Survey and security teams look over sites that are sometimes best seen from above and sometimes only reachable along the floor. They need one reconnaissance drone kit that works either as a quadcopter or as a wheeled ground vehicle, with a hand-held control unit. One person carries the kit and changes it over in the field. The machine sends live video, works on wet ground and need not fly in rain.

A small firm builds each kit to order, often with a customer's own sensor on the ground version, so damaged parts must be replaceable one by one. It is a premium product: cost matters less than weight and quick change-over. The maker has a general workshop for metal, plastics and sheet, with electronics assembly, and buys in printing, moulding, casting, profiles, composites and finishing.

| Need | Target or limit |
|---|---|
| Volume | 20 kits a year |
| Mass | kit 6.5 kg; flying 3 kg; driving 4 kg before payload |
| Flight | 15 minutes at 320 W average |
| Supply | 22.2 V nominal, to suit customers' chargers |
| Thrust | at least 1.7 times flying weight |
| Width | 850 mm flying, blades included; 400 mm driving |
| Driving | 1.5 m/s; 20° slope; turns on the spot; 30 mm clearance |
| Ground payload | 0.55 kg, supplied with 5 V and 12 V |
| Ground shock | three times loaded weight on one wheel |
| Camera | from straight down to 25° above level, flying and driving |
| Change-over | 2 minutes, no tools |
| Control unit | takes a tablet of 178 × 116 × 8 mm |
| Stop | one control cuts all rotors and wheels |

# The design

**What must fly, and what can stay behind**

The obvious layout carries rotors and wheels all the time. I estimate 2.66 kg for core, battery, camera and rotors, and 2.3 kg for wheels and their drives. Together they weigh 49 N, against 50 N from four rotors of 12.5 N. That barely hovers and breaks the 3 kg limit.

Two separate machines would repeat core, battery and camera, about 1.3 kg, and take the kit to about 7.1 kg. So one core holds battery, computer, radio, autopilot and camera. It takes either two wings with two rotors each, or two pods with two wheels each.

**Rotors inside 850 mm**

The motors stand 304 mm from the centre on 45° arms, so neighbours are 430 mm apart. With 331 mm propellers the swept width is 761 mm. At 2.66 kg each rotor lifts 6.5 N, and the ideal hover power of the four discs is 147 W. At half overall efficiency that is 294 W, plus about 8 W for electronics. At the full 3 kg the total would be about 360 W, so weight decides endurance. Six cells of 4.5 Ah hold 22.2 × 4.5 = 100 Wh; the flight needs 320 × 0.25 = 80 Wh.

I estimate 0.15 N m per rotor in hover. Torque rises with thrust, to 0.29 N m at 12.5 N; the motor peaks at 0.4 N m. The blades fold, each on a shoulder screw held by the hub below and a reamed plate above.

**A joint that takes the wing without tools**

Thumb screws would be simple, but the plugs would need a second action. Instead each flank has a sunk aluminium C-rail, 17 mm wide, and each wing or pod a long acetal runner. One push engages the runner, mates the connector and turns the latch.

Full thrust on a wing is 25 N, about 165 mm outside the rail: 4.1 N m. Across roughly 13 mm of runner that is 320 N, spread over 96 mm of length. The runner has 0.05 mm play on each lip face, which lets the wing tilt about 0.4° each way. That needs milled lips, and epoxy pads under the side rails and runners so that printed seats don't bend them.

Nylon shells shouldn't carry this moment. Two 6061 spars join the side rails, one arching over the battery plug and one passing under the battery. At mid-core the moment is 25 × 0.215 = 5.4 N m. If the 5 × 7 mm front spar took it all, it would see 132 MPa, about half its yield.

A pod can push or pull with 2 × 1.35 / 0.07 = 39 N. Two rubber cords in each plug holder press the latch tongue back with about 46 N when new, so the joint doesn't rattle lengthwise; what creep takes from this is to be tested. Each side port feeds 27 A through four contacts of 7.5 A.

**Wings: plates and tubes**

Two 2 mm plates, 20 mm apart, clamp two 16 × 14 mm tubes. Both are phenolic laminate. Carbon would be stiffer, but it conducts, and live boards and leads lie between these plates. At the outer clamp, thrust gives 12.5 × 144 = 1.8 N m, about 13 MPa nominal at the pin hole. The tip bends some 1.3 mm, taking 7 GPa for the tube. The phase leads run inside the tubes to a plug under each motor, so a motor or an arm can be changed alone.

**Wheels inside 400 mm**

Gearmotors in line with the axles are simplest. With 64 mm of motor and a coupling, they would make the rover about 420 mm wide. I lay them lengthwise and turn the drive with 1:1 mitre gears, which gives 345 mm over the rims.

At the limits the rover weighs 4.55 kg, or 45 N. A 20° slope asks 15 N plus about 5 N of rolling drag; four wheels at their rated 0.5 N m give 29 N. Turning on the spot at a friction of 0.7 asks 45 × 0.7 × 0.108 = 3.4 N m, or 0.42 N m per wheel, 0.51 with the rolling drag. The 140 mm tyres at 250 rpm give 1.8 m/s.

The shock case is 3 × 44.6 = 134 N on one wheel. The 8 mm axle carries it 23.5 mm outside its outer bearing: 63 MPa, or 139 MPa with the load at the tyre's outer edge. That edge lies 70 mm outside the inner bearing. Bearings 12 mm apart would put 134 × 70 / 12 = 782 N on the outer one, over its static rating near 600 N, so the cartridge reaches into the wheel and sets them 18 mm apart: 521 N. A turned cartridge holds both bearings, so the gearmotor carries only its gear's load, 58 N tangentially at rated torque. At 2 A it is 157 N, over its shaft's running 140 N: the maker must allow that, or the limit come down.

**A camera at two heights**

The rover needs the camera level with its belly. In flight that height leaves the nearest blades about 37° above the lens at the edge of a 90° view. A slide lowers the camera 70 mm, which moves them to about 60°. Two thumb screws clamp it. The moving head is some 30 g, 15 mm off its axis at most, or 0.004 N m; the servo is rated 0.07.

On the ground a guard with two rubber bumpers runs ahead of the lens and bears on the nose, so a blow bypasses camera and servo.

**Making twenty a year**

Moulds can't pay at this volume, so shells, carriages and camera parts are sintered PA12, which also allows undercut ports and wire ways. Spars and tongues are laser-cut, plates routed, cradles and clamps milled, bearing cartridges and axles turned. Rails are sawn from profile. Motors, gearmotors, wheels, connectors and controllers are bought.

**Power, stop and control unit**

The side ports have separate fuses and electronic switches. The payload port supplies 5 V and 12 V. The operator's long left-hand switch makes the autopilot drop its arming line: both side ports go dead, and relays in the pods short the wheel motors. The control unit is a housing with two side pieces, whose grooves hold the tablet's ends under a 6 mm lip.

**Assembly and service**

The core is built outward from its carcass: spars, rails, boards, then shells with their ports fitted on the bench. The belly closes last, after every lead is plugged in. Wings are built upside down on the upper plate. The battery slides off the tail, and each wheel drive lifts out once its wheel, the pod's cover and the bearing cartridge are off.

**Check against the brief**

- Volume: 20 a year, met; no made piece needs a mould.
- Kit mass: to be weighed; 5.6 kg budgeted, nearer 5.8 kg by piece, without cables and the wheels' brakes, for which 0.7 kg is left.
- Flying mass 2.66 kg and driving mass about 3.6 kg, both estimated without cables: met if the cables stay under 0.3 kg, and on the rover cables and brakes together under 0.4 kg; to be weighed.
- 15 minutes at 320 W: to be tested; the cables' weight uses up part of the margin.
- Supply: met, six cells, 22.2 V.
- Thrust: 50 / 26 = 1.9 by calculation without cables, but only 1.7 at the full 3 kg, which leaves nothing; not shown until thrust and cables are measured.
- Width: met, 761 and 345 mm.
- Speed and slope: met by calculation, 1.8 m/s and 29 N.
- Turning on the spot: 0.51 N m per wheel, just over the rated 0.5, so met only for short turns; how long they may last is to be tested.
- Clearance: met, 34.5 mm under the camera guard with the camera raised.
- Payload: both supplies met, 3 A each, less up to 0.9 A at 5 V for camera and servo. The top rail's hold on 0.55 kg in a shock is to be worked out.
- Wheel shock: with the load at the tyre's outer edge, the axle holds by calculation, 139 MPa against a yield of at least 190. The outer bearing isn't shown to: it takes 134 × 70 / 18 = 521 N of its 600, and the gear can add 91 N at 2 A. A larger one is to be worked out, then both tested. At that edge the shock also puts 134 × 0.12 = 16.1 N m into the side rail, four times the wing's moment, so rails, spars and the nylon pod are to be tested too. At mid-core it is 134 × 0.17 = 22.8 N m, or 558 MPa in the front spar alone, twice its yield: how the spars share it, and their depth, must be worked out first.
- Camera: met, 90° down to 30° up at both heights.
- Change-over time: to be tested.
- Tablet: met, with 0.3 mm around it.
- Stop: met in the circuit for rotors and wheels, while the camera's tilt servo stays live; to be tested with propellers off. The switch needs the radio link, without which the robot halts or lands. Holding the rover on a slope after the stop: missed, for want of brakes.
- Wet ground: pods are gasketed, but the core's roof has vents and its tail a slot for the battery's catch, which would let splashes in. A membrane under the roof covers the vents, and the catch's own body covers the slot, 0.2 mm behind it. That shields the core but doesn't seal it; heat and splash, also through the 0.4 mm seam in front of the battery, are to be tested. Camera, servo and nose port have no seals yet, and need them.
- Live video: camera, radios and tablet are there; range and delay are to be tested.
- Parts replaceable one by one: most unscrew, but the legs are glued to socket and foot; missed until they are clamped or screwed.
- Cost: not costed.

Weak spots: the shorted motors only slow the rover to a creep on a slope; there is no holding brake. Each gearmotor needs a brake that springs shut at the stop, which adds weight; whether two fit into the 46 mm between the motors' tails is to be checked. The gearmotors overheat if held at their 2 A limit, so the driver boards fall back to the rated 18 / 24 = 0.75 A after a time still to be tested. A post narrower than the 24 mm between the guard's toes can reach the lens hood. A landing on one leg at the aircraft's own weight puts 28 MPa into an arm, so hard one-legged landings can break tubes. The legs must break first, so that no cracked arm flies again: missed. The same landing puts only 26 × 36 / 58 = 16 MPa of bending into the leg, and friction at the foot can take even that away, so a thinner tube alone won't do. A joint that gives way before the arm, and its breaking load, are to be worked out. Arm vibration also needs testing.

**Creeping wheels and cracked arms**

The model that follows has neither the brakes nor legs that break first. The legs and the unmeasured thrust hold up its release for flying, the brakes, the wheel shock, the missing seals and the untested time at 2 A for driving.

design.py (build123d, millimetres) builds the pieces and their assembly, and ends with product, the parts list, where each made piece names the folder of its shop programs. Its other words: bodies: what moves as one, the first standing still; joins: how the copies of a body hold; joints: a tree, each at 0 in the pose drawn; stops: copies that meet at the end of a range; couples: gears, screws, belts and cables; springs: their two ends; cables: drawn only; order: each copy with the way it comes from, and how far; show: about six seconds of the product at work; beside: lies by the product; bends: pressed aside as the other moves; carries: the load of its use; yearly: how many are made in a year; spec: the ratings, loads, sizes and flows of such a product; drives: what moves each axis; tools: tool points with their payload; balances: it walks, flies, swims or balances. Part 1 of 5:

FILE: design.py
"""Modular reconnaissance robot: a core flying on two slide-on wings, with its two wheel pods and its ground station."""

import math
from collections import defaultdict
from functools import cache

from build123d import *
from build123d.topology import SkipClean


# ---------------------------------------------------------------- sizes

# Core. Its frame lies on the rails' mid-plane: x across, y toward the nose.
AXIS_Z = 139
CORE_W, CORE_H, CORE_R, TAIL_R, WALL = 100, 60, 10, 2.5, 2.4
TAIL_Y, SEAM_Y, COLLAR_Y, NOSE_Y, FRONT_Y = -113, 31, 91, 107, 119
COLLAR_X, NOSE_INSET, NOSE_SPIGOT = (32, 46), 7.5, 3
SPLIT_Z, GAP = 11, 0.3
FLANK, ROOF = CORE_W / 2, CORE_H / 2
VENT_AT, VENT_D, VENT_RINGS, VENT_MEMBRANE = (28, 73), 1.5, ((0, 1), (3.3, 8), (5.8, 12)), (17, 0.3)
HULL_SCREW_Y, HULL_SCREW_Z = (34.5, -9, -85), -15
ROOF_SCREW_X, COVER_SCREW_Y, COLLAR_SCREW_Y, COVER_SCREW_Z = 15.5, 74, 97, 15.5
KEEL_SCREW_X = 28

# Rails: a 17 mm C-section, sunk flush.
RAIL_W, RAIL_H, RAIL_BASE, RAIL_LIP, RAIL_SIDE, RAIL_MOUTH = 17, 6.5, 2.3, 1.2, 1.3, 10
GROOVE_W, BED_X = RAIL_W + 0.4, (FLANK - RAIL_H - WALL, FLANK - RAIL_H)
SIDE_RAIL_Y, SIDE_RAIL_L, RAIL_FIRST_Y, RAIL_PITCH, RAIL_PAIRS = -93.5, 170, -84, 17, 9
RAIL_ROWS = 5.4  # so near that the heads pass the rail's mouth
RAIL_SCREW_Y = [RAIL_FIRST_Y + k * RAIL_PITCH for k in range(RAIL_PAIRS)]
TOP_RAIL_Y, TOP_RAIL_L, TOP_RAIL_HOLES = 63, 48, (9, 37)
NOSE_RAIL_Z, NOSE_RAIL_L, NOSE_RAIL_HOLES = -13, 35, (8, 27)
WING_RUNNER, POD_RUNNER = (102, (31, 43)), (150, (24, 60))  # length, and the screws' places each side of the middle
RUNNER_PLAY, LIP_PLAY, RUNNER_LEAD, RUNNER_FLARE, RUNNER_FOOT_W, RUNNER_RELIEF, RUNNER_SINK, STAND_OFF = 0.15, 0.05, 1, (3, 0.8), 19.8, 0.4, 2, 1
RUNNER_W, RUNNER_NECK = RAIL_W - 2 * (RAIL_SIDE + RUNNER_PLAY), RAIL_MOUTH - 1
RUNNER_FOOT, RUNNER_HEAD = RUNNER_SINK + STAND_OFF - LIP_PLAY, RAIL_H - RAIL_BASE - RAIL_LIP - LIP_PLAY - 0.2
RUNNER_H = RUNNER_FOOT + RAIL_LIP + 2 * LIP_PLAY + RUNNER_HEAD
SLIDE_TRAVEL = 210
LIP_STOCK = 0.3  # on both faces of the extruded lips, which are milled to 0.02 in one set-up
BEDDING_T, BEDDING_L = 0.3, 9  # epoxy pads between a rail or runner and its sintered seat

# Two spars join the side rails, each at a pair of their screws
FRONT_SPAR_Y, FRONT_SPAR_T, FRONT_SPAR_Z, SPAR_EAR_Z, SPAR_FOOT_X = RAIL_SCREW_Y[7], 5, (15, 22), (12, 19.5), 35
REAR_SPAR_Y, REAR_SPAR_T, REAR_SPAR_Z, SPAR_LUG_Z, SPAR_KNEE_Z = RAIL_SCREW_Y[2], 8, (-16, -9), (-18.5, -11), 4
SPAR_PLAY, SPAR_R, SPAR_TAP = 0.2, 1.5, 5

# Ports. In a port's frame x runs across, y into the block and z up from the shell.
SIDE_PORT_Y, TOP_PORT_Y, NOSE_PORT_Z = 77, 62, -14
DSUB_FLANGE, DSUB_BACK, DSUB_PITCH, DSUB_Z, DSUB_MATED = (30.8, 12.5, 1), (19.2, 10.7, 4), 25, 6.6, 6.4  # D-sub, shell E
PEDESTAL_W, PEDESTAL_H, PEDESTAL_L, PEDESTAL_TAIL, WIRE_WAY, SOCKET_FLOAT = 32, 13, 12.8, (17, 20), (14, 13), 0.5
DSUB_PINS = sorted((2.77 * (k - (n - 1) / 2), DSUB_Z + z) for n, z in ((5, 1.42), (4, -1.42)) for k in range(n))
CUP_Y, STRAND_D, STRAND_Y = 8, 1.3, 12.2  # the solder cups' ends, a 20 AWG wire, and where it passes the shell
NOSE_PINS = {"camera": {"USB D+": 0, "USB D-": 1, "5 V": 2, "ground": 3}, "servo": {"ground": 5, "5 V": 6, "pulses": 7}}  # the nose port's contacts, from the left, for socket and plug alike
HOOD_H, HOOD_SCREW = 16, (13, 7)
SIDE_HOOD = ((0, 44, 35, 16), (11, 44, 35, 16), (17, 41, 31, 15.2), (23, 35, 24, 9.6), (29, 26, 19, 1))  # y, foot, top, height
TOP_HOOD = ((0, 44, 35, 16), (11, 44, 35, 16), (20, 41, 32, 14.6), (31, 33, 26, 10))
PEG_D, PEG_AT, PEG_SLOT = 3, (7, 38), 4.2
HOOD_TAIL = ((31.4, 33, 26, 9.8), (39, 25, 20, 5.6), (47, 17, 15, 1))
LATCH_W, LATCH_L, LATCH_R, LATCH_TOP, LATCH_RECESS = 8, 18.5, 2.5, 16.6, (12.4, 14, 24)
LATCH_PIVOT, LATCH_PIN, LATCH_PLAY, LATCH_SWING, LATCH_SPRING_Y, LATCH_SPRING_SEAT = (10.5, 12.4), (2, 20), 0.1, 20, 16.4, 1.5
LATCH_NOSE, LATCH_THROAT, LATCH_BELLY, LATCH_FOOT, LATCH_EARS = 0.5, 14.5, 7.6, 10.5, (13, 14.5)
TOOTH_W, TOOTH_Y, TOOTH_Z, TOOTH_LEAN, LATCH_FLOAT = 3, (3.2, 4.1), 12.7, 10, 0.2
LATCH_SPRING = dict(wire=0.5, outer=4, active_coils=8, free_length=12.5, fitted_length=LATCH_FOOT - LATCH_SPRING_SEAT)
PIN_SLOT = (LATCH_PIN[0] + 2 * LATCH_PLAY, LATCH_PIN[1] + 2 * GAP)
HOLDER_L, HOLDER_W, HOLDER_Z = 14.6, 32, (0.4, 13.1)
PLUG_Y, SOCKET_DEPTH = -DSUB_MATED - DSUB_FLANGE[2], DSUB_FLANGE[2] + DSUB_BACK[2] + 0.5
DOCK_GAP, STOP_PLAY = 0.4, 0.3  # latched, a plug is so far from bottoming (it is fully mated to 0.7), and its holder's horns so far from the hood
HORN_X, HORN_Z, HOOD_KEY = (15.7, 22.1), 6.8, (38, (4, 11), 4.5)
BUFFER, BUFFER_AT, BUFFER_BORE, BUFFER_SQUEEZE = (4, 8), (18.9, 3.6), 4.6, 1.6
TONGUE_T, TONGUE_W, TONGUE_TIP, TONGUE_EYE, TONGUE_FOOT, TONGUE_SCREW = 1, 8, 7.5, (5.6, 1, TOOTH_Y[1] + DOCK_GAP), (22, 8.4), (6.5, -17.6)
TONGUE_HOLE = 2.2  # close clearance for M2
NOSE_BLOCK, NOSE_BLOCK_R, NOSE_BLOCK_RIM, NOSE_BLOCK_SCREW = (44, 16, 15), (5, 2), 2, (18.5, 4.5)

# Carcass and what it carries
DECK_Z, DECK_T, BAY_X, BOARD_LIFT, BOARD_T = -5, 2, 38.5, 3, 1.6
BEAM_W, BULKHEAD_T, DECK_OPENING = 38, 2, (26, (52, 72.5))
POWER_BOARD, POWER_HOLES, POWER_Y = (72, 84), (64, 76), -3
COMPUTER, COMPUTER_HOLES, COMPUTER_Y = (65, 30), (58, 23), -76
AUTOPILOT, AUTOPILOT_HOLES, AUTOPILOT_Y = (38, 38), (30.5, 30.5), 90
SOFT_D, SOFT_GAP, SOFT_NECK, SOFT_WALL = 7, 6, 4, 0.4
MODULE, RECEIVER_AT, RADIO_Y, THERMAL_PAD, THERMAL_PAD_Z = (22, 22, 8), (32, 54), 66.5, (12, 19, WALL), 2
COMPASS, COMPASS_AT = (12, 8, 3), (-20, -96)

# Battery, its plug (XT60I: an XT60 with a signal pin) and its pawl
CASE_WALL, SEAM_GAP = 2, 0.4
HULL_Y = TAIL_Y + CASE_WALL + GAP
CELL, CELL_Y, PAD = (35, 120, 9.7), -40.5, (66, 10, 3)
CELL_Z = ROOF - CASE_WALL - 2 - 3 * CELL[2]
LID_SCREW_X, LID_SCREW_Y, GUIDE_Z = 43.5, (-100, 18), (6.2, 8.4)
GUIDE_X, PROTECTOR, PROTECTOR_Y, TAB_X, TAP_X = 40.2, (66, 26, 3), 23.2, (9, 27), (13, 23)
SNOUT, FINGER_LUG, FINGER_ROOM = (38, 10, 16), (20, 5), (13, 10)
XT60_FLANGE, XT60_BODY, XT60_PITCH, XT60_Z, XT60_POLE_X, XT60_CUP = (34, 12, 2.5), (16, 8.2), 25, 6, 3.6, (4.4, 4.5)
XT60_PIN, XT60_PLAY = (0.8, 1.4), 0.2  # the signal pin and its cup
PAWL_X, PAWL_W, PAWL_T, PAWL_FOOT_Z, PAWL_TAB_W, PAWL_TAB_Z, PAWL_TRAVEL, PAWL_TOOTH = 20, 10, 6.4, -23, 8, (-19, -16), 2.8, 2.6
TAIL_WALL, TAIL_LEDGE, PAWL_CATCH, PAWL_PLAY, PAWL_OVERRUN = 3.4, 4, 0.6, 0.2, 0.9
PAWL_Y, PAWL_SPRING_Z = HULL_Y + TAIL_WALL + PAWL_PLAY + PAWL_T / 2, -13
PAWL_SPRING = dict(wire=0.45, outer=4, active_coils=12, free_length=19, fitted_length=PAWL_SPRING_Z + ROOF - WALL)

# Wings, drawn for the right side in the core's frame
PLATE_T, PLATE_GAP, PLATE_X, WAIST_X, WAIST_R = 2, 20, FLANK + STAND_OFF, 94.5, 85
PLATE_REAR_Y, PLATE_NOTCH, PLATE_HORN, PLATE_CORNER = -89.5, (67, 39), (164.5, 14), 2
ARM_ANGLE, ARM_D, ARM_WALL, ARM_ROOT, ARM_L = 45, 16, 1, 127, 150
CLAMP_R, CLAMP_W, CLAMP_T, CLAMP_PITCH, CLAMP_GAP = (130, 160), 28, 6, 22, 0.3
ARM_PIN = (2, 4)
CARRIAGE_Y, CARRIAGE_L, CARRIAGE_END_X, BOLT_X, BOLT_PITCH = (24, -50), 31, 80, (58.5, 75.5), 23
TUNNEL_X, TUNNEL_H = (62, 72), 15
ESC, ESC_AT = (23, 14, 7), ((80.5, 53, 40), (81.5, -75, 0))
TIE_W, TIE_T, TIE_HOLE = 2.5, 1, 3
WING_BOARD, WING_BOARD_HOLES, WING_BOARD_LUG = (40, 38), [(x, s * 15) for x in (-16.5, 0.5) for s in (1, -1)], (6, 5.5)
WING_BOARD_AT = (74, sum(CARRIAGE_Y) / 2)
AUX_PLUG_AT = (94, -13)

# Motor cradles and legs. In an arm's frame x runs outward from the motor's axis, z up from the tube's.
MOTOR_R = 304
CRADLE_X, CRADLE_W, CRADLE_BULGE, CRADLE_FLOOR, CRADLE_GUARD = (-39, 36), 31, 19, 3, (6, 8)
CHANNEL_W, CRADLE_POCKET, MOTOR_PLUG, MOTOR_PLUG_X = 13, ((-21, 28), 25), (21, 11.7, 5), 23
CRADLE_BLEND, CRADLE_CORNER, CHANNEL_R, SHAFT_HOLE = 12, 2, 3.5, 9
TUBE_END = ARM_ROOT + ARM_L - MOTOR_R
CAP_X = CRADLE_X[0] + CLAMP_T / 2
LEG_D, LEG_WALL, LEG_L, LEG_SPLAY, LEG_X, FOOT_D = 10, 1, 120, 21, -37, 18
LEG_REACH = (AXIS_Z - PLATE_GAP / 2 - FOOT_D / 2) / math.cos(math.radians(LEG_SPLAY))
SOCKET_PAD, SOCKET_D, SOCKET_L, LEG_SCREW_X, STRAP = ((-43, -14), 30, 6), 14, 27, -26, (14, 2, 7)

# Rotors
BELL_D, BELL_Z, MOTOR_H, MOTOR_PCD, SHAFT_D, SPOKES = 52, (7, 20, 25), 26.5, 25, 4, 6
STATOR_D, STATOR_Z, STATOR_TEETH, MAGNETS, MOTOR_BEARING_Z = 44, (9.5, 17.5), 24, 22, (2, 16)
STATOR_TOOTH_W, MAGNET_W, COIL_R, COIL_W, COIL_H = 2.4, 4, (13, 20.5), (3.2, 5.1), 12.6  # a coil widens outward with its slots
HUB_R, HUB_END_R, HUB_ARM, HUB_H, HUB_BLOCK, HUB_SCREW_PITCH, HUB_PLATE_T = 10, 6.5, 3.5, 11.5, 11, 12, 2
HUB_SLOT = (8, 2.5, 7.5)
PIVOT_BORE = 4.05  # reamed; its play takes up the scatter of the pivots' distance
BLADE_PIVOT, BLADE_ROOT, NYLON_T, DISC_SPRING, SHOULDER = 15.5, 6.5, 0.8, (8, 4.2, 0.2, 0.45), (4, 10, 3.5)
BLADE_FOLD, DISC_SQUEEZE = (-110, 112), (NYLON_T + BLADE_ROOT + 2 * DISC_SPRING[3] - (HUB_H - HUB_ARM)) / 2
BLADE_START, BLADE_STEP, BLADE_RAKE = 6, 12, 5
BLADE = (  # leading edge, trailing edge, pitch angle, thickness, rise
    (6.4, -6.4, 0, 5.6, 0), (8.5, -12, 15, 4.5, 0.4), (10.2, -18, 20, 3.7, 1), (11, -20.3, 18.5, 3.3, 1.4), (11, -19.8, 15.5, 3, 1.6), (10.8, -18, 13.5, 2.8, 1.7), (10.5, -15.9, 12, 2.6, 1.8),
    (10.2, -13.8, 10.8, 2.4, 1.9), (9.8, -11.9, 9.7, 2.2, 2), (9.3, -10.2, 8.8, 2, 2.1), (8.7, -8.8, 8, 1.8, 2.2), (8, -7.8, 7.3, 1.5, 2.6), (7.2, -7.3, 6.5, 1.1, 4.4))
ROTORS = {  # arm's bearing, hand, the hub's angle, each blade's fold
    "front right": (ARM_ANGLE, 1, -19, (-2, -2)), "rear right": (-ARM_ANGLE, -1, 118, (-3, 3)),
    "front left": (180 - ARM_ANGLE, -1, 87, (0, 1)), "rear left": (180 + ARM_ANGLE, 1, 108, (-7, 1))}

# Camera, in the core's frame
LIFT = 70
TILT_AT, TILT_RANGE, DRUM_D, DRUM_L, DRUM_SPLIT = (152, -17 - LIFT), (-90, 30), 28, 39, -8
CAMERA_BODY, LENS_D, LENS_REACH, LENS_HOOD, DRUM_SCREW_X, LEAD_HOLE = 19, 14, 17, 1, 14.5, 5.4
CHEEK_X, EAR_X, EAR_Z, YOKE_Z, CAMERA_T = 25, 39, 11 - LIFT, 3 - LIFT, 3
DAMPER_X, DAMPER_Y, DAMPER_D, DAMPER_NECK = 33, (136, 149), 9, 4
SERVO, SERVO_OFFSET, SERVO_PITCH = (22.8, 12.2), 5.4, 27.8
THUMB_Z, THUMB_L = 7, 10
BASE_W, LIFT_AT, LIFT_BAR, LIFT_PLAY, LIFT_TIE = 44, (125.3, 0), (4, 8), 0.2, (140, 148)
LEAD_POST, LEAD_POST_LIP, CAMERA_LEAD_D, CAMERA_LEAD_PITCH, TILT_SLACK = (10, 3, 7), (1, 2), 1.1, 1.15, 13  # the leads are tied to a post on the slide, and bow aside below it
HEEL_X, HEEL_Y, POST_Y, POST_TOP = (22.5, 35), 113, (119.5, 126.8), -7.5 - LIFT
SKID_Z, SKID_STUB, GUARD_FRONT, GUARD_T, GUARD_WING, GUARD_TOE = (-35.5 - LIFT, -28.5 - LIFT), 1.8, 173, 2.5, (49, (134, 156)), (12, 162)
BUMPER, BUMPER_AT, BUMPER_LUG = (12, 15, 6), (24.5, -29 - LIFT), ((21, 30.5), 6)  # diameter, length, stud; x, z; x, thickness

# Wheel pods: x toward the wheels, y forward, z toward the cover
POD_W, POD_L, POD_H, POD_END, POD_TAPER_Y, POD_R, POD_WALL, POD_COVER_T = 52, 286, 54, 33, 87, 3, 2.2, 3
RIB_X, RIB_W, RIB_L, RIB_H, RIB_TOP, RIB_TIP = -2, 28, 166, 8, (20, 132), 14
AXLE_Y, BOSS, BOSS_R, BOSS_X = 108, (56, 46), 16, 36
END_SCREWS, WAIST_SCREWS = ((1, 136), (1, -136)), ((17.5, -15), (-17.5, -15))
END_HEAD, END_RECESS, END_SLOT = (6.9, 0.7), (8, 1.5), 4.2  # an end screw's flange (ISO 7380-2), its flat seat, and the length of the slot under it
DIMPLE, DIMPLE_PITCH, DIMPLE_Y = (4, 0.7), 35, 16
POD_RIM, POD_RIM_H, POD_LAND, GASKET_T, GASKET_SEAT = 5.5, 3.4, 1.1, 2.5, 1.65
COVER_RIB_X, COVER_RIB_Y, COVER_RIB_H, COVER_RIB_T = (15.5, 0), (52, 79, 85, 129), (12, 10.5, 5.5), (2, 6)
POD_LEAD, NOTCH_H, FINGER_WAY = 35, 17.5, (3, 123, 18)
LATCH_WAY, PLUG_WALL, WIRE_HOLE, RUNNER_BOSS = (-5, 110, 11), 9, 7, 8.5
POD_IN, POD_OUT, POD_TOP = -POD_W / 2, POD_W / 2, POD_H / 2 - POD_COVER_T
NOTCH_X, NOTCH_Y = POD_IN - STAND_OFF + NOTCH_H, SIDE_PORT_Y + POD_LEAD - DOCK_GAP + PLUG_Y - HOLDER_L
DRIVER_BOARD, DRIVER_HOLES, DRIVER_LIFT = (27, 96), (19, 88), 3.5
GROMMET_D, GROMMET_GRIP, SERVICE_D, SERVICE_PLUG, FEED_D, FEED_GAP = 8, 5, 5.6, (8, 16), 2.2, 0.4

# Wheel drive, about its axle, with x as in the pod
APEX_X, GEAR_MODULE, GEAR_TEETH, GEAR_FACE, GEAR_WEB, GEAR_BACK, BACKLASH = 4.5, 1, 20, 4, 8, 16.5, 0.12
BRACKET, BRACKET_T, BRACKET_H, BRACKET_X, GEARMOTOR_Y = (25, 40), 3, 36, 20.5, -21
GEARMOTOR_D, GEARMOTOR_L, GEARMOTOR_PITCH, GEARMOTOR_PILOT = 26, 64, 20, 14
BARREL_D, FLANGE_D, FLANGE_X, NOSE_D, NOSE_X, CARTRIDGE_PCD = 24, 42, (34, 37), 22, 50, 33
FLANGE_GASKET, FLANGE_SEAT = (39.6, 27, 2), 1.35
BEARING_688, BEARING_X, LIP_D, CIRCLIP, SEAL_X = (8, 16, 5), (21, 39), 14.4, (16.8, 1.1), 45.5
SPACER_L, SPACER_WALL = BEARING_X[1] - BEARING_X[0] - BEARING_688[2], 1
AXLE_D, AXLE_X, STUB_D, STUB_FLAT, AXLE_TAP, PIN_X, PIN_D = 10, (12.8, 63), 6, 2.5, 8, 59, 3
HEX_AF, HEX_X, HEX_THREAD, HEX_RELIEF = 17, (52, 66, 77), (12, 1), (10.6, 2)  # 1/8 model-car wheel fitting

# Wheels
WHEEL_X, TYRE_D, TYRE_W, CROWN_R, SHOULDER_R, TYRE_WALL = 65, 140, 57, 38, 7, 2
STUD_H, STUD_W, STUD_ROWS, STUD_COLUMNS, STUD_STEP = 3.5, 3.3, 36, 9, 8.5
BEAD_D, RIM_LIP_D, RIM_LIP, RIM_WEB, TYRE_RING = 88, 98, 2, 3, (100, 1.6, 1)

# Ground station: x to the right, y away from the operator
STATION_W, STATION_Y, STATION_H, STATION_WALL, TABLET = 172, (-54, 56), 35, 2.4, (178, 116, 8)
SCREEN, TABLET_KEY, TABLET_SPEAKER, TABLET_KEY_X = (150, 94), (16, 5), (20, 2), 79
SIDE_OUTLINE = ((86, 66), (126, 66), (140, 52), (142, -14), (103, -50), (86, -50))
SIDE_Z, SIDE_TOP, SIDE_LIP, GRIP_H, GRIP_TAPER = (27, 48), 3, 3, 13, 8
STICK_AT, STICK_WELL, STICK_Z, GIMBAL_PITCH, GIMBAL_Z = (113, 18), 33, 36, 37, 39
TOGGLES = ((103, 54), (115, 54), (127, 50))
GRIP_SCREWS, SIDE_SCREW = ((92.5, 59.5), (93, -43), (134, -11)), ((-33, 44), 31.5)
SIDE_WINDOW = ((-22, 2), (29, STATION_H))
APRON_SCREW, ANTENNA_AT, ANTENNA_L, ANTENNA_RISE, SMA_D = (55, 30), (34.5, 24), 135, 45, 6.35
RELAY, RELAY_HOLES, RELAY_AT = (85, 56), (58, 49), (-47, -18)
INPUT_BOARD, INPUT_HOLES, INPUT_AT = (56, 40), (48, 32), (50, -26)
JACK_AT, STATION_VENTS, PAD_X, PAD_LIFT = (-3, 12), (2, 16, 6, 6), 76, 0.6
TOGGLE_PIVOT, TOGGLE_THROW, SHORT_LEVER, LONG_LEVER = 2.5, 12, (14.8, 1.6), (23, 2)
PACK, PACK_AT, STATION_RADIO_AT = (70, 38, 19), (45, 21), (-25, 28)
SPREADER, SPREADER_R, SPREADER_AT = (88, 40, 2), 2, (-39, 33)
STATION_RADIO_Z = STATION_WALL + SPREADER[2]

# Where the leads meet each board, in the board's own frame
POWER_PLUGS = {"battery": (0, 42), "right": (-19, 42), "left": (19, 42), "autopilot": (-21, -37), "computer": (-9.5, -37), "nose": (0, -37), "top": (18, -37), "data": (26, -7.6)}
WING_PADS = {"feed": ((-4.5, 8), (-10.5, 8)), "lead": ((0.8, 3.6), (0.8, -3.6))}  # plus, minus
WING_BUS_PAD, WING_SOCKET = (-15.5, 7), (12.2, 21, 3.5)  # the sockets: x, their mouths' y, the pitch of their poles
DRIVER_PLUGS = {"feed": (0, 5), "service": (0, -6), "front": (0, 16.5), "rear": (0, -16.5)}
INPUT_PLUGS = {"pack": (14, 15), "switch": (4, 15), "relay": (-12, 15), "left": (-10, -15.5), "right": (10, -15.5)}
INPUT_SERIES, PLUG_H = {"pack": "XH", "switch": "VH", "relay": "XH", "left": "PH", "right": "PH"}, {"PH": 6, "XH": 7, "VH": 11}  # JST; no two have the same series and number of poles

POD_LIES = {"left": (-315.5, -23, 35.4, 2, 28.6), "right": (295, -12.5, 36.6, 2, 27.6)}
STATION_LIES = (-1, 512, 7)
SERVICE_LEAD = {"right": ((44, 0, 0), (66, 5, -6), (79, 5.5, -14)), "left": ((42, 0, 0), (56, 22, 0), (67, 26, 4))}

# Fasteners
CLEAR = {2: 2.4, 2.2: 2.7, 2.5: 2.9, 3: 3.4}
PILOT = {2.2: 1.7, 2: 1.6, 2.5: 2.05, 3: 2.5}
INSERT_L = {2: 3, 2.5: 4, 3: 5.7}
SUNK_HEAD = 2.24

# ---------------------------------------------------------------- features and frames

CUT, KEEP = Mode.SUBTRACT, Mode.INTERSECT
HANG, STAND = (Align.CENTER, Align.CENTER, Align.MAX), (Align.CENTER, Align.CENTER, Align.MIN)
UP, DOWN, FORE, AFT, RIGHT, LEFT = (0, 0, 1), (0, 0, -1), (0, 1, 0), (0, -1, 0), (1, 0, 0), (-1, 0, 0)
SIDES, FAR = (1, -1), 200


def pm(width, middle=0):
    return middle - width / 2, middle + width / 2


def seat(x, y, z, way=UP):
    """A place on a face, with its z pointing out of the work."""
    return Location(Plane((x, y, z), z_dir=way))


def within(frame, seats):
    return [frame * s for s in seats]


def below(seats, depth):
    return [s * Pos(0, 0, -depth) for s in seats]


def mirrored(seats, hand=-1):
    """With hand -1, the seats on the other side of x = 0."""
    flip = lambda v: (hand * v.X, v.Y, v.Z)
    return [seat(*flip(s.position), flip(s.z_axis.direction)) for s in seats]


def corners(frame, pitch):
    return [frame * Pos(a * pitch[0] / 2, b * pitch[1] / 2) for a in SIDES for b in SIDES]


def across(y):
    return Plane.XZ.offset(-y)


def block(x, y, z, mode=Mode.ADD):
    with Locations(Pos(*(sum(r) / 2 for r in (x, y, z)))):
        Box(*(abs(r[1] - r[0]) for r in (x, y, z)), mode=mode)


def bosses(seats, d, depth, start=0, mode=Mode.ADD):
    with Locations(*below(seats, start)):
        Cylinder(d / 2, depth, align=HANG, mode=mode)


def bores(seats, d, depth, start=0):
    bosses(seats, d, depth, start, CUT)


def slots(seats, wide, long, depth, angle=0):
    for at in seats:
        with BuildSketch(Plane(at)) as outline:
            SlotOverall(long, wide, rotation=angle)
        extrude(outline.sketch, -depth, mode=CUT)


def cones(seats, d, small):
    with Locations(*seats):
        Cone(small / 2, d / 2, (d - small) / 2, align=HANG, mode=CUT)


def sunk_holes(seats, size, depth):
    bores(seats, CLEAR[size], depth)
    cones(seats, SUNK_HEAD * size, size)


def insert_holes(seats, size, start=0, room=1.5):
    bores(seats, size + 1, INSERT_L[size] + room, start)


def tapped_holes(seats, size, depth, start=0):
    bores(seats, size, depth, start)
    bores(seats, PILOT[size], depth + 2, start)


def prism(plane, points, length, mode=Mode.ADD, both=False, radius=0):
    with BuildSketch(plane) as outline:
        with BuildLine():
            Polyline(*points, close=True)
        make_face()
        if radius:
            fillet(outline.vertices(), radius)
    extrude(outline.sketch, length, dir=plane.z_dir, both=both, mode=mode)


def turned(points, mode=Mode.ADD):
    """Revolves an outline of (radius, z) about z."""
    with BuildSketch(Plane.XZ) as outline:
        with BuildLine():
            Polyline(*points, close=True)
        make_face()
    revolve(outline.sketch, Axis.Z, mode=mode)


def polar(r, angle, side=0):
    """The point at r along a bearing, and side to the left of it."""
    c, s = math.cos(math.radians(angle)), math.sin(math.radians(angle))
    return r * c - side * s, r * s + side * c


TURN_OVER = Rot(0, 180, 0)
FLANKS = {"right": Location(), "left": TURN_OVER}
SIDE_PORT = Location(Plane((FLANK, SIDE_PORT_Y, 0), DOWN, RIGHT))
LATCHED = Pos(0, -DOCK_GAP, 0)
SIDE_PLUG = SIDE_PORT * LATCHED
PORTS = {"right": SIDE_PORT, "left": TURN_OVER * SIDE_PORT, "top": Pos(0, TOP_PORT_Y, ROOF) * Rot(0, 0, 180)}
NOSE_PORT = Location(Plane((0, FRONT_Y, NOSE_PORT_Z), RIGHT, FORE))
SIDE_RAIL = Location(Plane((BED_X[1], SIDE_RAIL_Y, 0), DOWN, RIGHT))
TOP_RAIL = Pos(0, TOP_RAIL_Y, ROOF - RAIL_H)
NOSE_RAIL = Location(Plane((0, FRONT_Y - RAIL_H, NOSE_RAIL_Z), LEFT, FORE))
rail_seats = lambda holes: [seat(0, y, RAIL_BASE) for y in holes]
rail_pairs = lambda places: [seat(x, y - SIDE_RAIL_Y, RAIL_BASE) for y in places for x in pm(RAIL_ROWS)]
side_rail_seats = lambda places: [f * SIDE_RAIL * s for f in FLANKS.values() for s in rail_pairs(places)]
flank_seats = lambda y, z: [seat(s * FLANK, y, z, (s, 0, 0)) for s in SIDES]
BED_SCREW_Y = [y for y in RAIL_SCREW_Y if y not in (FRONT_SPAR_Y, REAR_SPAR_Y)]
BED_SEATS = side_rail_seats(BED_SCREW_Y)
TOP_RAIL_SEATS, NOSE_RAIL_SEATS = within(TOP_RAIL, rail_seats(TOP_RAIL_HOLES)), within(NOSE_RAIL, rail_seats(NOSE_RAIL_HOLES))
HULL_SEATS = [s for y in HULL_SCREW_Y for s in flank_seats(y, HULL_SCREW_Z)]
FRONT_SPAR_SEATS, REAR_SPAR_SEATS = flank_seats(FRONT_SPAR_Y, COVER_SCREW_Z), flank_seats(REAR_SPAR_Y, HULL_SCREW_Z)
COVER_SEATS = [seat(s * ROOF_SCREW_X, COVER_SCREW_Y, ROOF) for s in SIDES]
COLLAR_SEATS = [seat(s * ROOF_SCREW_X, COLLAR_SCREW_Y, ROOF) for s in SIDES] + [seat(s * KEEL_SCREW_X, COLLAR_SCREW_Y, -ROOF, DOWN) for s in SIDES]
SOCKET_SEATS = [seat(s * DSUB_PITCH / 2, 0, DSUB_Z, AFT) for s in SIDES]
PLUG_SEATS = [seat(s * DSUB_PITCH / 2, -DSUB_MATED, DSUB_Z, FORE) for s in SIDES]
HOOD_SEATS = [seat(s * HOOD_SCREW[0], HOOD_SCREW[1], HOOD_H) for s in SIDES]
TAIL_PEGS = [seat(s * PEG_AT[0], PEG_AT[1], 0) for s in SIDES]
TONGUE_SEATS = [seat(s * TONGUE_SCREW[0], TONGUE_SCREW[1], HOLDER_Z[1] + TONGUE_T) for s in SIDES]
BUFFER_SEATS = [seat(s * BUFFER_AT[0], DOCK_GAP + BUFFER_SQUEEZE - BUFFER[1], BUFFER_AT[1], FORE) for s in SIDES]
NOSE_BLOCK_SEATS = [seat(s * NOSE_BLOCK_SCREW[0], NOSE_BLOCK_SCREW[1], -WALL, DOWN) for s in SIDES]
hung = lambda y, lift=BOARD_LIFT: Pos(0, y, DECK_Z - DECK_T - lift) * TURN_OVER
POWER_FRAME, COMPUTER_FRAME, AUTOPILOT_FRAME = hung(POWER_Y), hung(COMPUTER_Y), hung(AUTOPILOT_Y, SOFT_GAP)
SOFT_SEATS = below(corners(AUTOPILOT_FRAME, AUTOPILOT_HOLES), SOFT_GAP)
RADIO_FRAME, THERMAL_FRAME = (Location(Plane((-x, RADIO_Y, z), UP, RIGHT)) for x, z in zip(BED_X, (DECK_Z + MODULE[0] / 2, THERMAL_PAD_Z)))
board_seats = lambda frame, pitch: corners(frame * Pos(0, 0, BOARD_T), pitch)
BATTERY_FRONT = SEAM_Y - SEAM_GAP
LID_SEATS = [seat(s * LID_SCREW_X, y, SPLIT_Z, DOWN) for s in SIDES for y in LID_SCREW_Y]
BATTERY_PLUG = Location(Plane((0, BATTERY_FRONT + SNOUT[1], XT60_Z), RIGHT, FORE))
SOCKET_Y = SEAM_Y + SNOUT[1]
BATTERY_SOCKET = Location(Plane((0, SOCKET_Y, XT60_Z), RIGHT, AFT))
XT60_SEATS = [seat(s * XT60_PITCH / 2, 0, 0) for s in SIDES]
PROTECTOR_FRAME = Location(Plane((0, PROTECTOR_Y, CELL_Z + PROTECTOR[1] / 2), LEFT, FORE))
LAYER_Z = [CELL_Z + (k + 0.5) * CELL[2] for k in range(3)]
STRING_ENDS = [(s * TAB_X[1], LAYER_Z[0]) for s in SIDES]
CELL_TAPS = [(s * x, z + 2) for s in SIDES for x, z in zip(TAP_X, LAYER_Z)] + [(TAP_X[0], LAYER_Z[2] - 2), (-TAP_X[0], LAYER_Z[1])]  # five taps and the thermistor

runner_seats = lambda size: [seat(0, s * y, RUNNER_H) for y in size[1] for s in SIDES]
RUNNER_GRIP, RUNNER_BED = RUNNER_H + BEDDING_T, RUNNER_SINK + BEDDING_T
WING_RUNNER_FRAME, POD_RUNNER_FRAME = (Location(Plane((x + RUNNER_SINK, y, 0), UP, LEFT)) for x, y in ((PLATE_X, WING_BOARD_AT[1]), (POD_IN, 0)))
WING_RUNNER_SEATS, POD_RUNNER_SEATS = within(WING_RUNNER_FRAME, runner_seats(WING_RUNNER)), within(POD_RUNNER_FRAME, runner_seats(POD_RUNNER))
runner_beds = lambda frame, size: within(frame, below(runner_seats(size), RUNNER_H))
WING_BOARD_SEATS = [seat(WING_BOARD_AT[0] + x, WING_BOARD_AT[1] + y, BOARD_T) for x, y in WING_BOARD_HOLES]
nearest = lambda seats, y: [s for s in seats if abs(s.position.Y - y) < CARRIAGE_L]
carriage_bolts = lambda y: [(x, y + s * BOLT_PITCH / 2) for x in BOLT_X for s in SIDES]
WING_BOLTS = [p for y in CARRIAGE_Y for p in carriage_bolts(y)] + [polar(r, a * ARM_ANGLE, s * CLAMP_PITCH / 2) for a in SIDES for r in CLAMP_R for s in SIDES]
TIE_HOLES = [(x + polar(s * (ESC[0] + TIE_T) / 2, a)[0], y + polar(s * (ESC[0] + TIE_T) / 2, a)[1]) for x, y, a in ESC_AT for s in SIDES]
MOTOR_HOLES = [polar(MOTOR_PCD / 2, 45 + 90 * k) for k in range(4)]
CAP_HOLES, LEG_HOLES, GUARD_HOLES = ([(x, y) for y in pm(CLAMP_PITCH)] for x in (CAP_X, LEG_SCREW_X, CRADLE_X[1] - CRADLE_GUARD[0] / 2))
HUB_HOLES, PIVOT_HOLES = [(0, s * HUB_SCREW_PITCH / 2) for s in SIDES], [(s * BLADE_PIVOT, 0) for s in SIDES]
LEG_FRAME = Pos(LEG_X, 0, -PLATE_GAP / 2) * Rot(0, -LEG_SPLAY, 0)

TILT_FRAME = Pos(0, *TILT_AT)
DAMPER_SEATS = [seat(s * DAMPER_X, y, EAR_Z) for s in SIDES for y in DAMPER_Y]
SERVO_SEATS = [seat(CHEEK_X + CAMERA_T + 2.5, -SERVO_OFFSET + s * SERVO_PITCH / 2, 0, RIGHT) for s in SIDES]
DRUM_SEATS = [seat(s * DRUM_SCREW_X, DRUM_SPLIT - 2, 0, AFT) for s in SIDES]
DRUM_PIVOT = seat(-DRUM_L / 2 - SHOULDER[1], 0, 0, LEFT)
THUMB_FACE = FRONT_Y + 5
THUMB_SEAT = seat(0, THUMB_FACE, THUMB_Z, FORE)
LIFT_X = (BASE_W / 2 + LIFT_PLAY, BASE_W / 2 + LIFT_PLAY + LIFT_BAR[0])
LIFT_SEATS = [seat(s * LIFT_X[1], *LIFT_AT, (s, 0, 0)) for s in SIDES]
GUARD_SEATS = [seat(s * sum(HEEL_X) / 2, sum(POST_Y) / 2, SKID_Z[0], DOWN) for s in SIDES]
BUMPER_SEATS = [seat(s * BUMPER_AT[0], GUARD_FRONT, BUMPER_AT[1], FORE) for s in SIDES]
SKID_H = SKID_Z[1] - SKID_Z[0]
EAR_Y = (LIFT_AT[0] + LIFT_BAR[1] / 2 + 1.2, DAMPER_Y[1] + DAMPER_D / 2)

POD_PORT = Pos(POD_IN - STAND_OFF - FLANK, POD_LEAD, 0) * SIDE_PORT
POD_PLUG = POD_PORT * LATCHED
END_SEATS, WAIST_SEATS = ([seat(x, y, POD_H / 2) for x, y in screws] for screws in (END_SCREWS, WAIST_SCREWS))
WAIST_GRIP = POD_COVER_T + COVER_RIB_H[0]
POD_WIRE_WAY = POD_PLUG * Location(Plane((0, PLUG_Y - HOLDER_L, DSUB_Z), UP, FORE))
DRIVES = {"front": Pos(0, AXLE_Y, 0), "rear": Pos(0, -AXLE_Y, 0) * Rot(180, 0, 0)}
AXLE = Location(Plane((0, 0, 0), AFT, RIGHT))
CARTRIDGE_HOLES = [polar(CARTRIDGE_PCD / 2, 45 + 90 * k) for k in range(4)]
CARTRIDGE_SEATS = [AXLE * Pos(x, y, FLANGE_X[1]) for x, y in CARTRIDGE_HOLES]
GEARMOTOR_SEATS = [seat(APEX_X, GEARMOTOR_Y + BRACKET_T, s * GEARMOTOR_PITCH / 2, FORE) for s in SIDES]
DRIVER_FRAME = Pos(0, 0, POD_TOP - DRIVER_LIFT) * TURN_OVER

on_floor = lambda at: Pos(*at, STATION_WALL + BOARD_LIFT)
SIDE_SEATS = [seat(STATION_W / 2 - STATION_WALL, y, SIDE_SCREW[1], LEFT) for y in SIDE_SCREW[0]]
JACK_SEAT = seat(JACK_AT[0], STATION_Y[1], JACK_AT[1], FORE)
GRIP_SEATS = [seat(x, y, SIDE_Z[0] - STATION_WALL, DOWN) for x, y in GRIP_SCREWS]
GIMBAL_SEATS = corners(seat(*STICK_AT, GIMBAL_Z, DOWN), (GIMBAL_PITCH, GIMBAL_PITCH))
APRON_SEATS = [seat(s * APRON_SCREW[0], STATION_Y[0] - STATION_WALL, APRON_SCREW[1], AFT) for s in SIDES]
ANTENNA_SEATS = [Location(Plane((s * ANTENNA_AT[0], STATION_Y[1], ANTENNA_AT[1]), RIGHT, FORE)) for s in SIDES]


# ---------------------------------------------------------------- core


@cache
def core_body(inset=0, tail=TAIL_Y):
    with BuildPart() as part:
        with BuildSketch(across(tail + inset)):
            RectangleRounded(CORE_W - 2 * inset, CORE_H - 2 * inset, CORE_R - inset)
        extrude(amount=NOSE_Y - tail, dir=FORE)
        if tail == TAIL_Y and not inset:
            fillet(part.edges().group_by(Axis.Y)[0], TAIL_R)
    return part.part


@cache
def nose_body(inset=0):
    with BuildPart() as part:
        for y, step in ((NOSE_Y, inset), (FRONT_Y - inset, NOSE_INSET + inset * 0.6)):
            with BuildSketch(across(y)):
                RectangleRounded(CORE_W - 2 * step, CORE_H - 2 * step, CORE_R - inset - 0.4 * (step - inset))
        loft()
    return part.part


def collar_zone(mode):
    """All between the collar's rear seam and the nose cap."""
    half = [(COLLAR_X[0], COLLAR_Y), (COLLAR_X[1], SIDE_PORT_Y), (FAR, SIDE_PORT_Y), (FAR, NOSE_Y if mode == KEEP else FAR)]
    prism(Plane.XY, half + [(-x, y) for x, y in half[::-1]], FAR, mode, both=True)


def top_groove():
    block(pm(GROOVE_W), (TOP_PORT_Y, FAR), (ROOF - RAIL_H, FAR), CUT)


@cache
def socket_room():
    """Room for a D-sub's back to float, and for its sleeved cups and their wires, which bend into the shell side by side"""
    with BuildPart() as part:
        block(pm(DSUB_BACK[0] + 2 * SOCKET_FLOAT), (0, SOCKET_DEPTH), pm(DSUB_BACK[1] + 2 * SOCKET_FLOAT, DSUB_Z))
        block(pm(WIRE_WAY[0]), (SOCKET_DEPTH, WIRE_WAY[1]), (-WALL - 4, DSUB_Z + 3))
        bosses(SOCKET_SEATS, PILOT[2.2], 9)
    return part.part


@cache
def pedestal():
    """Carries a port's socket, latch, spring and hood, whose front wall bears on its two keys when a module is pushed against it"""
    swing = math.radians(LATCH_SWING)
    stop = LATCH_PIVOT[1] - (LATCH_PIVOT[1] - LATCH_FOOT) * math.cos(swing) - (LATCH_L - LATCH_PIVOT[0]) * math.sin(swing)
    with BuildPart() as part:
        block(pm(PEDESTAL_W), (DSUB_FLANGE[2], PEDESTAL_L), (-1, PEDESTAL_H))
        block(pm(PEDESTAL_TAIL[0]), (PEDESTAL_L, PEDESTAL_TAIL[1]), (-1, stop))
        block(pm(HOOD_KEY[0]), HOOD_KEY[1], (-1, HOOD_KEY[2]))
        block(pm(DSUB_BACK[0] + 2 * SOCKET_FLOAT), (0, SOCKET_DEPTH), (DSUB_Z, FAR), CUT)
        block(pm(LATCH_W + 2 * LATCH_FLOAT), (0, PEDESTAL_L), (DSUB_Z, FAR), CUT)
        with Locations(seat(0, *LATCH_PIVOT, RIGHT)):
            Cylinder(PIN_SLOT[0] / 2, PIN_SLOT[1], mode=CUT)
        block(pm(PIN_SLOT[1]), pm(PIN_SLOT[0], LATCH_PIVOT[0]), (LATCH_PIVOT[1], FAR), CUT)
        bores([seat(0, LATCH_SPRING_Y, PEDESTAL_H)], LATCH_SPRING["outer"] + 0.5, PEDESTAL_H - LATCH_SPRING_SEAT)
        insert_holes(HOOD_SEATS, 2, HOOD_H - PEDESTAL_H, 0.8)
    return part.part


def port(frame):
    add(frame * pedestal())
    add(frame * socket_room(), mode=CUT)

def make_hull():
    """The belly pan. It goes on last and from below, so that every lead is plugged in the open."""
    front, lug, (reach, deep) = PAWL_Y + PAWL_T / 2, HULL_Y + FINGER_LUG[1] + GAP, FINGER_ROOM
    with BuildPart() as part:
        add(core_body(0, HULL_Y))
        add(core_body(WALL, HULL_Y + TAIL_WALL - WALL), mode=CUT)
        block(pm(FAR), pm(2 * FAR), (-GROOVE_W / 2, FAR), CUT)
        collar_zone(CUT)
        sunk_holes(HULL_SEATS + REAR_SPAR_SEATS, 2.5, WALL)
        # The tail's ledge, the pawl's pocket, and a hollow in which a finger gets behind the battery's lug
        block(pm(2 * (BED_X[0] - GAP)), (HULL_Y, front), (DECK_Z - TAIL_LEDGE, DECK_Z))
        block(pm(PAWL_W + 4.6, PAWL_X), (HULL_Y, front), (1 - ROOF, DECK_Z))
        block(pm(2 * PAWL_X - PAWL_W - 4.6), (HULL_Y, lug + CASE_WALL), (1 - ROOF, DECK_Z))
        block(pm(FINGER_LUG[0] + 2 * (GAP + CASE_WALL)), (HULL_Y, lug + reach + CASE_WALL), (1 - ROOF, deep + CASE_WALL - ROOF))
        block(pm(FINGER_LUG[0] + 2 * GAP), (-FAR, lug), pm(FAR), CUT)
        block(pm(FINGER_LUG[0] + 2 * GAP), (-FAR, lug + reach), (-FAR, deep - ROOF), CUT)
        block(pm(PAWL_W + 2 * GAP, PAWL_X), (HULL_Y + TAIL_WALL, PAWL_Y + PAWL_T), (-ROOF + WALL, 0), CUT)
        block(pm(PAWL_TAB_W + 2 * GAP, PAWL_X), (-FAR, PAWL_Y), (PAWL_TAB_Z[0] - PAWL_TRAVEL, PAWL_TAB_Z[1]), CUT)
    return part.part


def make_front_cover():
    vents = [polar(radius, k * 360 / count) for radius, count in VENT_RINGS for k in range(count)]
    with BuildPart() as part:
        add(core_body())
        add(core_body(WALL), mode=CUT)
        block(pm(FAR), (SEAM_Y, FAR), (SPLIT_Z, FAR), KEEP)
        collar_zone(CUT)
        port(PORTS["top"])
        top_groove()
        bores([seat(s * VENT_AT[0] + x, VENT_AT[1] + y, ROOF) for s in SIDES for x, y in vents], VENT_D, WALL)
        sunk_holes(COVER_SEATS + FRONT_SPAR_SEATS, 2.5, WALL)
    return part.part


def make_collar():
    with BuildPart() as part:
        add(core_body())
        add(core_body(WALL), mode=CUT)
        collar_zone(KEEP)
        for side in FLANKS:
            port(PORTS[side])
        top_groove()
        sunk_holes(COLLAR_SEATS, 2.5, WALL)
    return part.part


def make_nose_cap():
    bed, inner = FRONT_Y - RAIL_H, WALL + GAP
    with BuildPart() as part:
        add(nose_body())
        for s in SIDES:  # two heels under the chin, which pass a blow on the camera's guard to the collar
            block([s * x for x in HEEL_X], (NOSE_Y, HEEL_Y), (-ROOF, NOSE_INSET - ROOF))
        with BuildSketch(across(NOSE_Y)):  # the spigot that centres it in the collar
            RectangleRounded(CORE_W - 2 * inner, CORE_H - 2 * inner, CORE_R - inner)
        extrude(amount=NOSE_SPIGOT, dir=AFT)
        add(nose_body(WALL) & Pos(0, NOSE_Y + 2 + FAR / 2, 0) * Box(FAR, FAR, FAR, mode=Mode.PRIVATE), mode=CUT)
        with BuildSketch(across(NOSE_Y + 2)):
            RectangleRounded(CORE_W - 2 * inner - 3, CORE_H - 2 * inner - 3, CORE_R - inner - 1.5)
        extrude(amount=NOSE_SPIGOT + 2, dir=AFT, mode=CUT)
        block(pm(GROOVE_W + 2 * WALL), (bed - WALL, FRONT_Y - 2), (NOSE_PORT_Z - 2, ROOF - RAIL_H))
        block(pm(GROOVE_W), (bed, FAR), (NOSE_PORT_Z, FAR), CUT)
        top_groove()
        bores(NOSE_RAIL_SEATS, CLEAR[2.5], RAIL_BASE + WALL)
        block(pm(WIRE_WAY[0]), (NOSE_Y + 2, FAR), (NOSE_PORT_Z - WIRE_WAY[1] + 0.6, NOSE_PORT_Z - SOCKET_DEPTH), CUT)
        bores(within(NOSE_PORT, NOSE_BLOCK_SEATS), CLEAR[2.2], WALL)
    return part.part


def make_nose_block():
    width, length, height = NOSE_BLOCK
    with BuildPart() as part:
        block(pm(width), (0, length), (-NOSE_INSET, height))
        fillet(part.edges().filter_by(Axis.Y).group_by(Axis.Z)[-1], NOSE_BLOCK_R[0])
        fillet(part.edges().group_by(Axis.Y)[-1].filter_by(lambda e: e.center().Z > -NOSE_INSET + 1), NOSE_BLOCK_R[1])
        add(NOSE_PORT.inverse() * nose_body(), mode=CUT)
        with BuildSketch(across(DSUB_FLANGE[2])) as hollow:
            Rectangle(width - 2 * NOSE_BLOCK_RIM, height - NOSE_BLOCK_RIM + GAP, align=(Align.CENTER, Align.MIN))
            fillet(hollow.vertices().group_by(Axis.Y)[-1], NOSE_BLOCK_R[0] - NOSE_BLOCK_RIM)
        extrude(amount=DSUB_FLANGE[2], mode=CUT)
        add(socket_room(), mode=CUT)
        bores(NOSE_BLOCK_SEATS, PILOT[2.2], 8, WALL)
    return part.part


def make_carcass():
    """The skeleton: it beds the rails, guides the battery, carries the electronics and takes the shells' screws."""
    (inner, outer), under, inside, top = BED_X, DECK_Z - DECK_T, FLANK - WALL, ROOF - WALL
    nose, rear, bed, wall = FRONT_Y - RAIL_H - WALL, PAWL_Y + PAWL_T / 2 + PAWL_PLAY, ROOF - RAIL_H, SOCKET_Y - BULKHEAD_T
    with BuildPart() as part:
        for s in SIDES:
            block((s * inner, s * (inside - GAP)), (HULL_Y + TAIL_WALL + GAP, SIDE_PORT_Y + CASE_WALL), pm(2 * SPLIT_Z))
            block((s * inner, s * FLANK), (HULL_Y, SIDE_PORT_Y), (-GROOVE_W / 2, SPLIT_Z))
            block((s * BAY_X, s * inner), (HULL_Y, SOCKET_Y), (GROOVE_W / 2, SPLIT_Z))
            block((s * (outer - BEDDING_T), s * FAR), (-FAR, SIDE_PORT_Y), pm(GROOVE_W), CUT)
            for y in BED_SCREW_Y:
                block((s * BAY_X, s * inner), pm(6, y), (under, GUIDE_Z[0] - GAP))
            for y in HULL_SCREW_Y:
                block((s * inner, s * (inside - GAP)), pm(6.6, y), (HULL_SCREW_Z, -SPLIT_Z))
        bosses(HULL_SEATS, 6.6, inside - inner, WALL)
        # Deck, bulkhead and roof beam
        block(pm(2 * inner), (rear, SOCKET_Y), (under, DECK_Z))
        block(pm(BEAM_W + 6), (SOCKET_Y, AUTOPILOT_Y + AUTOPILOT[1] / 2), (under, DECK_Z))
        block(pm(2 * KEEL_SCREW_X), pm(7, COLLAR_SCREW_Y), (under, DECK_Z))
        block(pm(PAWL_W + 4.6, PAWL_X), (rear, rear + CASE_WALL), (-top + 2, DECK_Z))
        with BuildSketch(across(wall)):
            RectangleRounded(2 * (inside - GAP), 2 * (top - GAP), CORE_R - WALL)
            with Locations((0, SPLIT_Z - FAR / 2)):
                Rectangle(FAR, FAR, mode=CUT)
            with Locations((0, (SPLIT_Z + under) / 2)):
                Rectangle(2 * inner, SPLIT_Z - under)
        extrude(amount=BULKHEAD_T, dir=FORE)
        block(pm(SNOUT[0] + 2 * CASE_WALL), (wall, SOCKET_Y + CASE_WALL), (under, XT60_Z + SNOUT[2] / 2 + CASE_WALL))
        block(pm(SNOUT[0]), (SOCKET_Y, SOCKET_Y + 9), (DECK_Z + 2, XT60_Z + SNOUT[2] / 2))
        block(pm(SNOUT[0] + 2 * GAP), (SEAM_Y, SOCKET_Y), pm(SNOUT[2] + 2 * GAP, XT60_Z), CUT)
        add(BATTERY_SOCKET * xt60_room(), mode=CUT)
        block(pm(BEAM_W), (wall, NOSE_Y - NOSE_SPIGOT - 2), (bed - 2, top))
        block(pm(12), (NOSE_Y - NOSE_SPIGOT - 2, nose), (under - 2, bed))
        bosses(COVER_SEATS + COLLAR_SEATS[:2], 7, 7, WALL)
        bosses(COLLAR_SEATS[2:], 7, top + DECK_Z, WALL)
        bosses(TOP_RAIL_SEATS, 7, 7, RAIL_BASE)
        top_groove()
        block(pm(18), (TOP_PORT_Y - WIRE_WAY[1] - 1, TOP_PORT_Y - 3), (bed - 3, FAR), CUT)
        block(pm(DECK_OPENING[0]), DECK_OPENING[1], (under, DECK_Z), CUT)
        # Slots for the spars, which bear on the rails themselves
        block(pm(2 * (outer + SPAR_PLAY)), pm(FRONT_SPAR_T + 2 * SPAR_PLAY, FRONT_SPAR_Y), (DECK_Z, FAR), CUT)
        for s in SIDES:
            block((s * (BAY_X - SPAR_PLAY), s * FLANK), pm(REAR_SPAR_T + 2 * SPAR_PLAY, REAR_SPAR_Y), (-FAR, GROOVE_W / 2), CUT)
        # Seats for the electronics; the radio gives its heat to the left rail through a window
        block((RECEIVER_AT[0] - MODULE[0] / 2, inner), (SOCKET_Y, RECEIVER_AT[1] + MODULE[1] / 2), (SPLIT_Z - DECK_T, SPLIT_Z))
        block((-inner, MODULE[2] - inner), pm(MODULE[1], RADIO_Y), (under, DECK_Z))
        block((-outer, -inner), pm(THERMAL_PAD[1] + 2 * GAP, RADIO_Y), pm(THERMAL_PAD[0] + 2 * GAP, THERMAL_PAD_Z), CUT)
        for frame, pitch in ((POWER_FRAME, POWER_HOLES), (COMPUTER_FRAME, COMPUTER_HOLES)):
            bosses(corners(frame, pitch), 5.5, BOARD_LIFT + 1)
            bores(corners(frame, pitch), PILOT[2.2], BOARD_LIFT + DECK_T)
        bores(SOFT_SEATS, SOFT_NECK, DECK_T)
        insert_holes(HULL_SEATS + COVER_SEATS + COLLAR_SEATS, 2.5, WALL)
        insert_holes(BED_SEATS, 2, RAIL_BASE + BEDDING_T, 2)
        insert_holes(TOP_RAIL_SEATS, 2.5, RAIL_BASE)
        insert_holes(NOSE_RAIL_SEATS, 2.5, RAIL_BASE + WALL)
    return part.part


def spar_blank(half, thickness):
    """Flat, as it is cut; half is the outline's right half as (x, z, corner radius)."""
    points = half + [(-x, z, r) for x, z, r in half[::-1]]
    with BuildPart() as part:
        with BuildSketch() as outline:
            Polygon(*[p[:2] for p in points], align=None)
            for x, z, r in points:
                fillet(outline.vertices().sort_by_distance((x, z, 0))[0], r)
        extrude(amount=thickness, dir=UP)
    return part.part


def front_spar_blank():
    (low, high), edge, ear = FRONT_SPAR_Z, BED_X[1], FLANK - WALL
    return spar_blank([(SNOUT[0] / 2 + 1, low, 2 * SPAR_R), (SPAR_FOOT_X, DECK_Z, SPAR_R), (edge, DECK_Z, 0.5), (edge, SPAR_EAR_Z[0], 1), (ear, SPAR_EAR_Z[0], 0.5), (ear, SPAR_EAR_Z[1], 0.5), (BAY_X, high, SPAR_R)], FRONT_SPAR_T)


def rear_spar_blank():
    (low, high), (foot, shoulder), edge, lug, guide, top = REAR_SPAR_Z, SPAR_LUG_Z, BED_X[1], FLANK - WALL, GUIDE_X + GAP, RAIL_W / 2
    return spar_blank([(BAY_X - 6, low, SPAR_R), (BAY_X, foot, SPAR_R), (lug, foot, 0.5), (lug, shoulder, 0.5), (edge, shoulder, SPAR_R), (edge, top, 0.5), (guide, top, 0.5), (guide, GUIDE_Z[0], SPAR_R),
                       (BAY_X, SPAR_KNEE_Z, SPAR_R), (BAY_X, high, SPAR_R)], REAR_SPAR_T)


FRONT_SPAR, REAR_SPAR = Location(across(FRONT_SPAR_Y + FRONT_SPAR_T / 2)), Location(across(REAR_SPAR_Y + REAR_SPAR_T / 2))
spar_holes = lambda frame, y, shell: {2: within(frame.inverse(), below(side_rail_seats([y]), RAIL_BASE)), 2.5: within(frame.inverse(), below(shell, WALL))}
FRONT_SPAR_HOLES, REAR_SPAR_HOLES = spar_holes(FRONT_SPAR, FRONT_SPAR_Y, FRONT_SPAR_SEATS), spar_holes(REAR_SPAR, REAR_SPAR_Y, REAR_SPAR_SEATS)


def spar(blank, holes):
    with BuildPart() as part:
        add(blank)
        for size, seats in holes.items():
            tapped_holes(seats, size, SPAR_TAP)
    return part.part


def make_front_spar():
    """An arch over the battery's plug: it takes the wings' moment from rail to rail"""
    return spar(front_spar_blank(), FRONT_SPAR_HOLES)


def make_rear_spar():
    """A yoke under the battery: it takes the wings' moment from rail to rail, and keeps the bay open"""
    return spar(rear_spar_blank(), REAR_SPAR_HOLES)


def hood_loft(rows, ruled=False):
    sections = []
    for y, foot, top, height in rows:
        with BuildSketch(across(y)) as section:
            Polygon((-foot / 2, 0), (foot / 2, 0), (top / 2, height), (-top / 2, height), align=None)
            fillet(section.vertices().group_by(Axis.Y)[-1], min(1.5, height / 2))
        sections.append(section.sketch)
    loft(sections, ruled=ruled)


def hood(rows):
    wide, taper, tip = LATCH_RECESS
    with BuildPart() as part:
        hood_loft(rows[:2], ruled=True)
        hood_loft(rows[1:])
        block(pm(PEDESTAL_W + 2 * GAP), (0, PEDESTAL_L + GAP), (0, PEDESTAL_H), CUT)
        block(pm(HOOD_KEY[0] + 2 * GAP), (HOOD_KEY[1][0], HOOD_KEY[1][1] + GAP), (0, HOOD_KEY[2] + GAP), CUT)
        block(pm(PEDESTAL_TAIL[0] + 2 * GAP), (0, PEDESTAL_TAIL[1] + GAP), (0, LATCH_FOOT), CUT)
        block(pm(LATCH_EARS[0] + 1), (0, LATCH_L + GAP), (0, PEDESTAL_H), CUT)
        block(pm(LATCH_W + 1), (0, LATCH_L + 1.3), (0, FAR), CUT)
        block(pm(PIN_SLOT[1]), pm(PIN_SLOT[0], LATCH_PIVOT[0]), (0, LATCH_PIVOT[1] + PIN_SLOT[0] / 2), CUT)
        prism(Plane.XY.offset(HOOD_H - 1), [(wide / 2, -1), (wide / 2, taper), (2, tip), (-2, tip), (-wide / 2, taper), (-wide / 2, -1)], 3, CUT)
        sunk_holes(HOOD_SEATS, 2, HOOD_H - PEDESTAL_H)
    return part.part


def make_side_hood():
    return hood(SIDE_HOOD)


def make_top_hood():
    return hood(TOP_HOOD)


def latch_outline(ears=False):
    with BuildSketch() as outline:
        with Locations((0, (LATCH_NOSE + LATCH_L) / 2)):
            RectangleRounded(LATCH_W, LATCH_L - LATCH_NOSE, LATCH_R)
        if ears:  # they stop under the hood
            with Locations((0, (LATCH_EARS[1] + LATCH_L) / 2)):
                RectangleRounded(LATCH_EARS[0], LATCH_L - LATCH_EARS[1], 0.4)
            fillet([v for v in outline.vertices() if abs(abs(v.X) - LATCH_W / 2) + abs(v.Y - LATCH_EARS[1]) < 0.01], 2)
    return outline.sketch
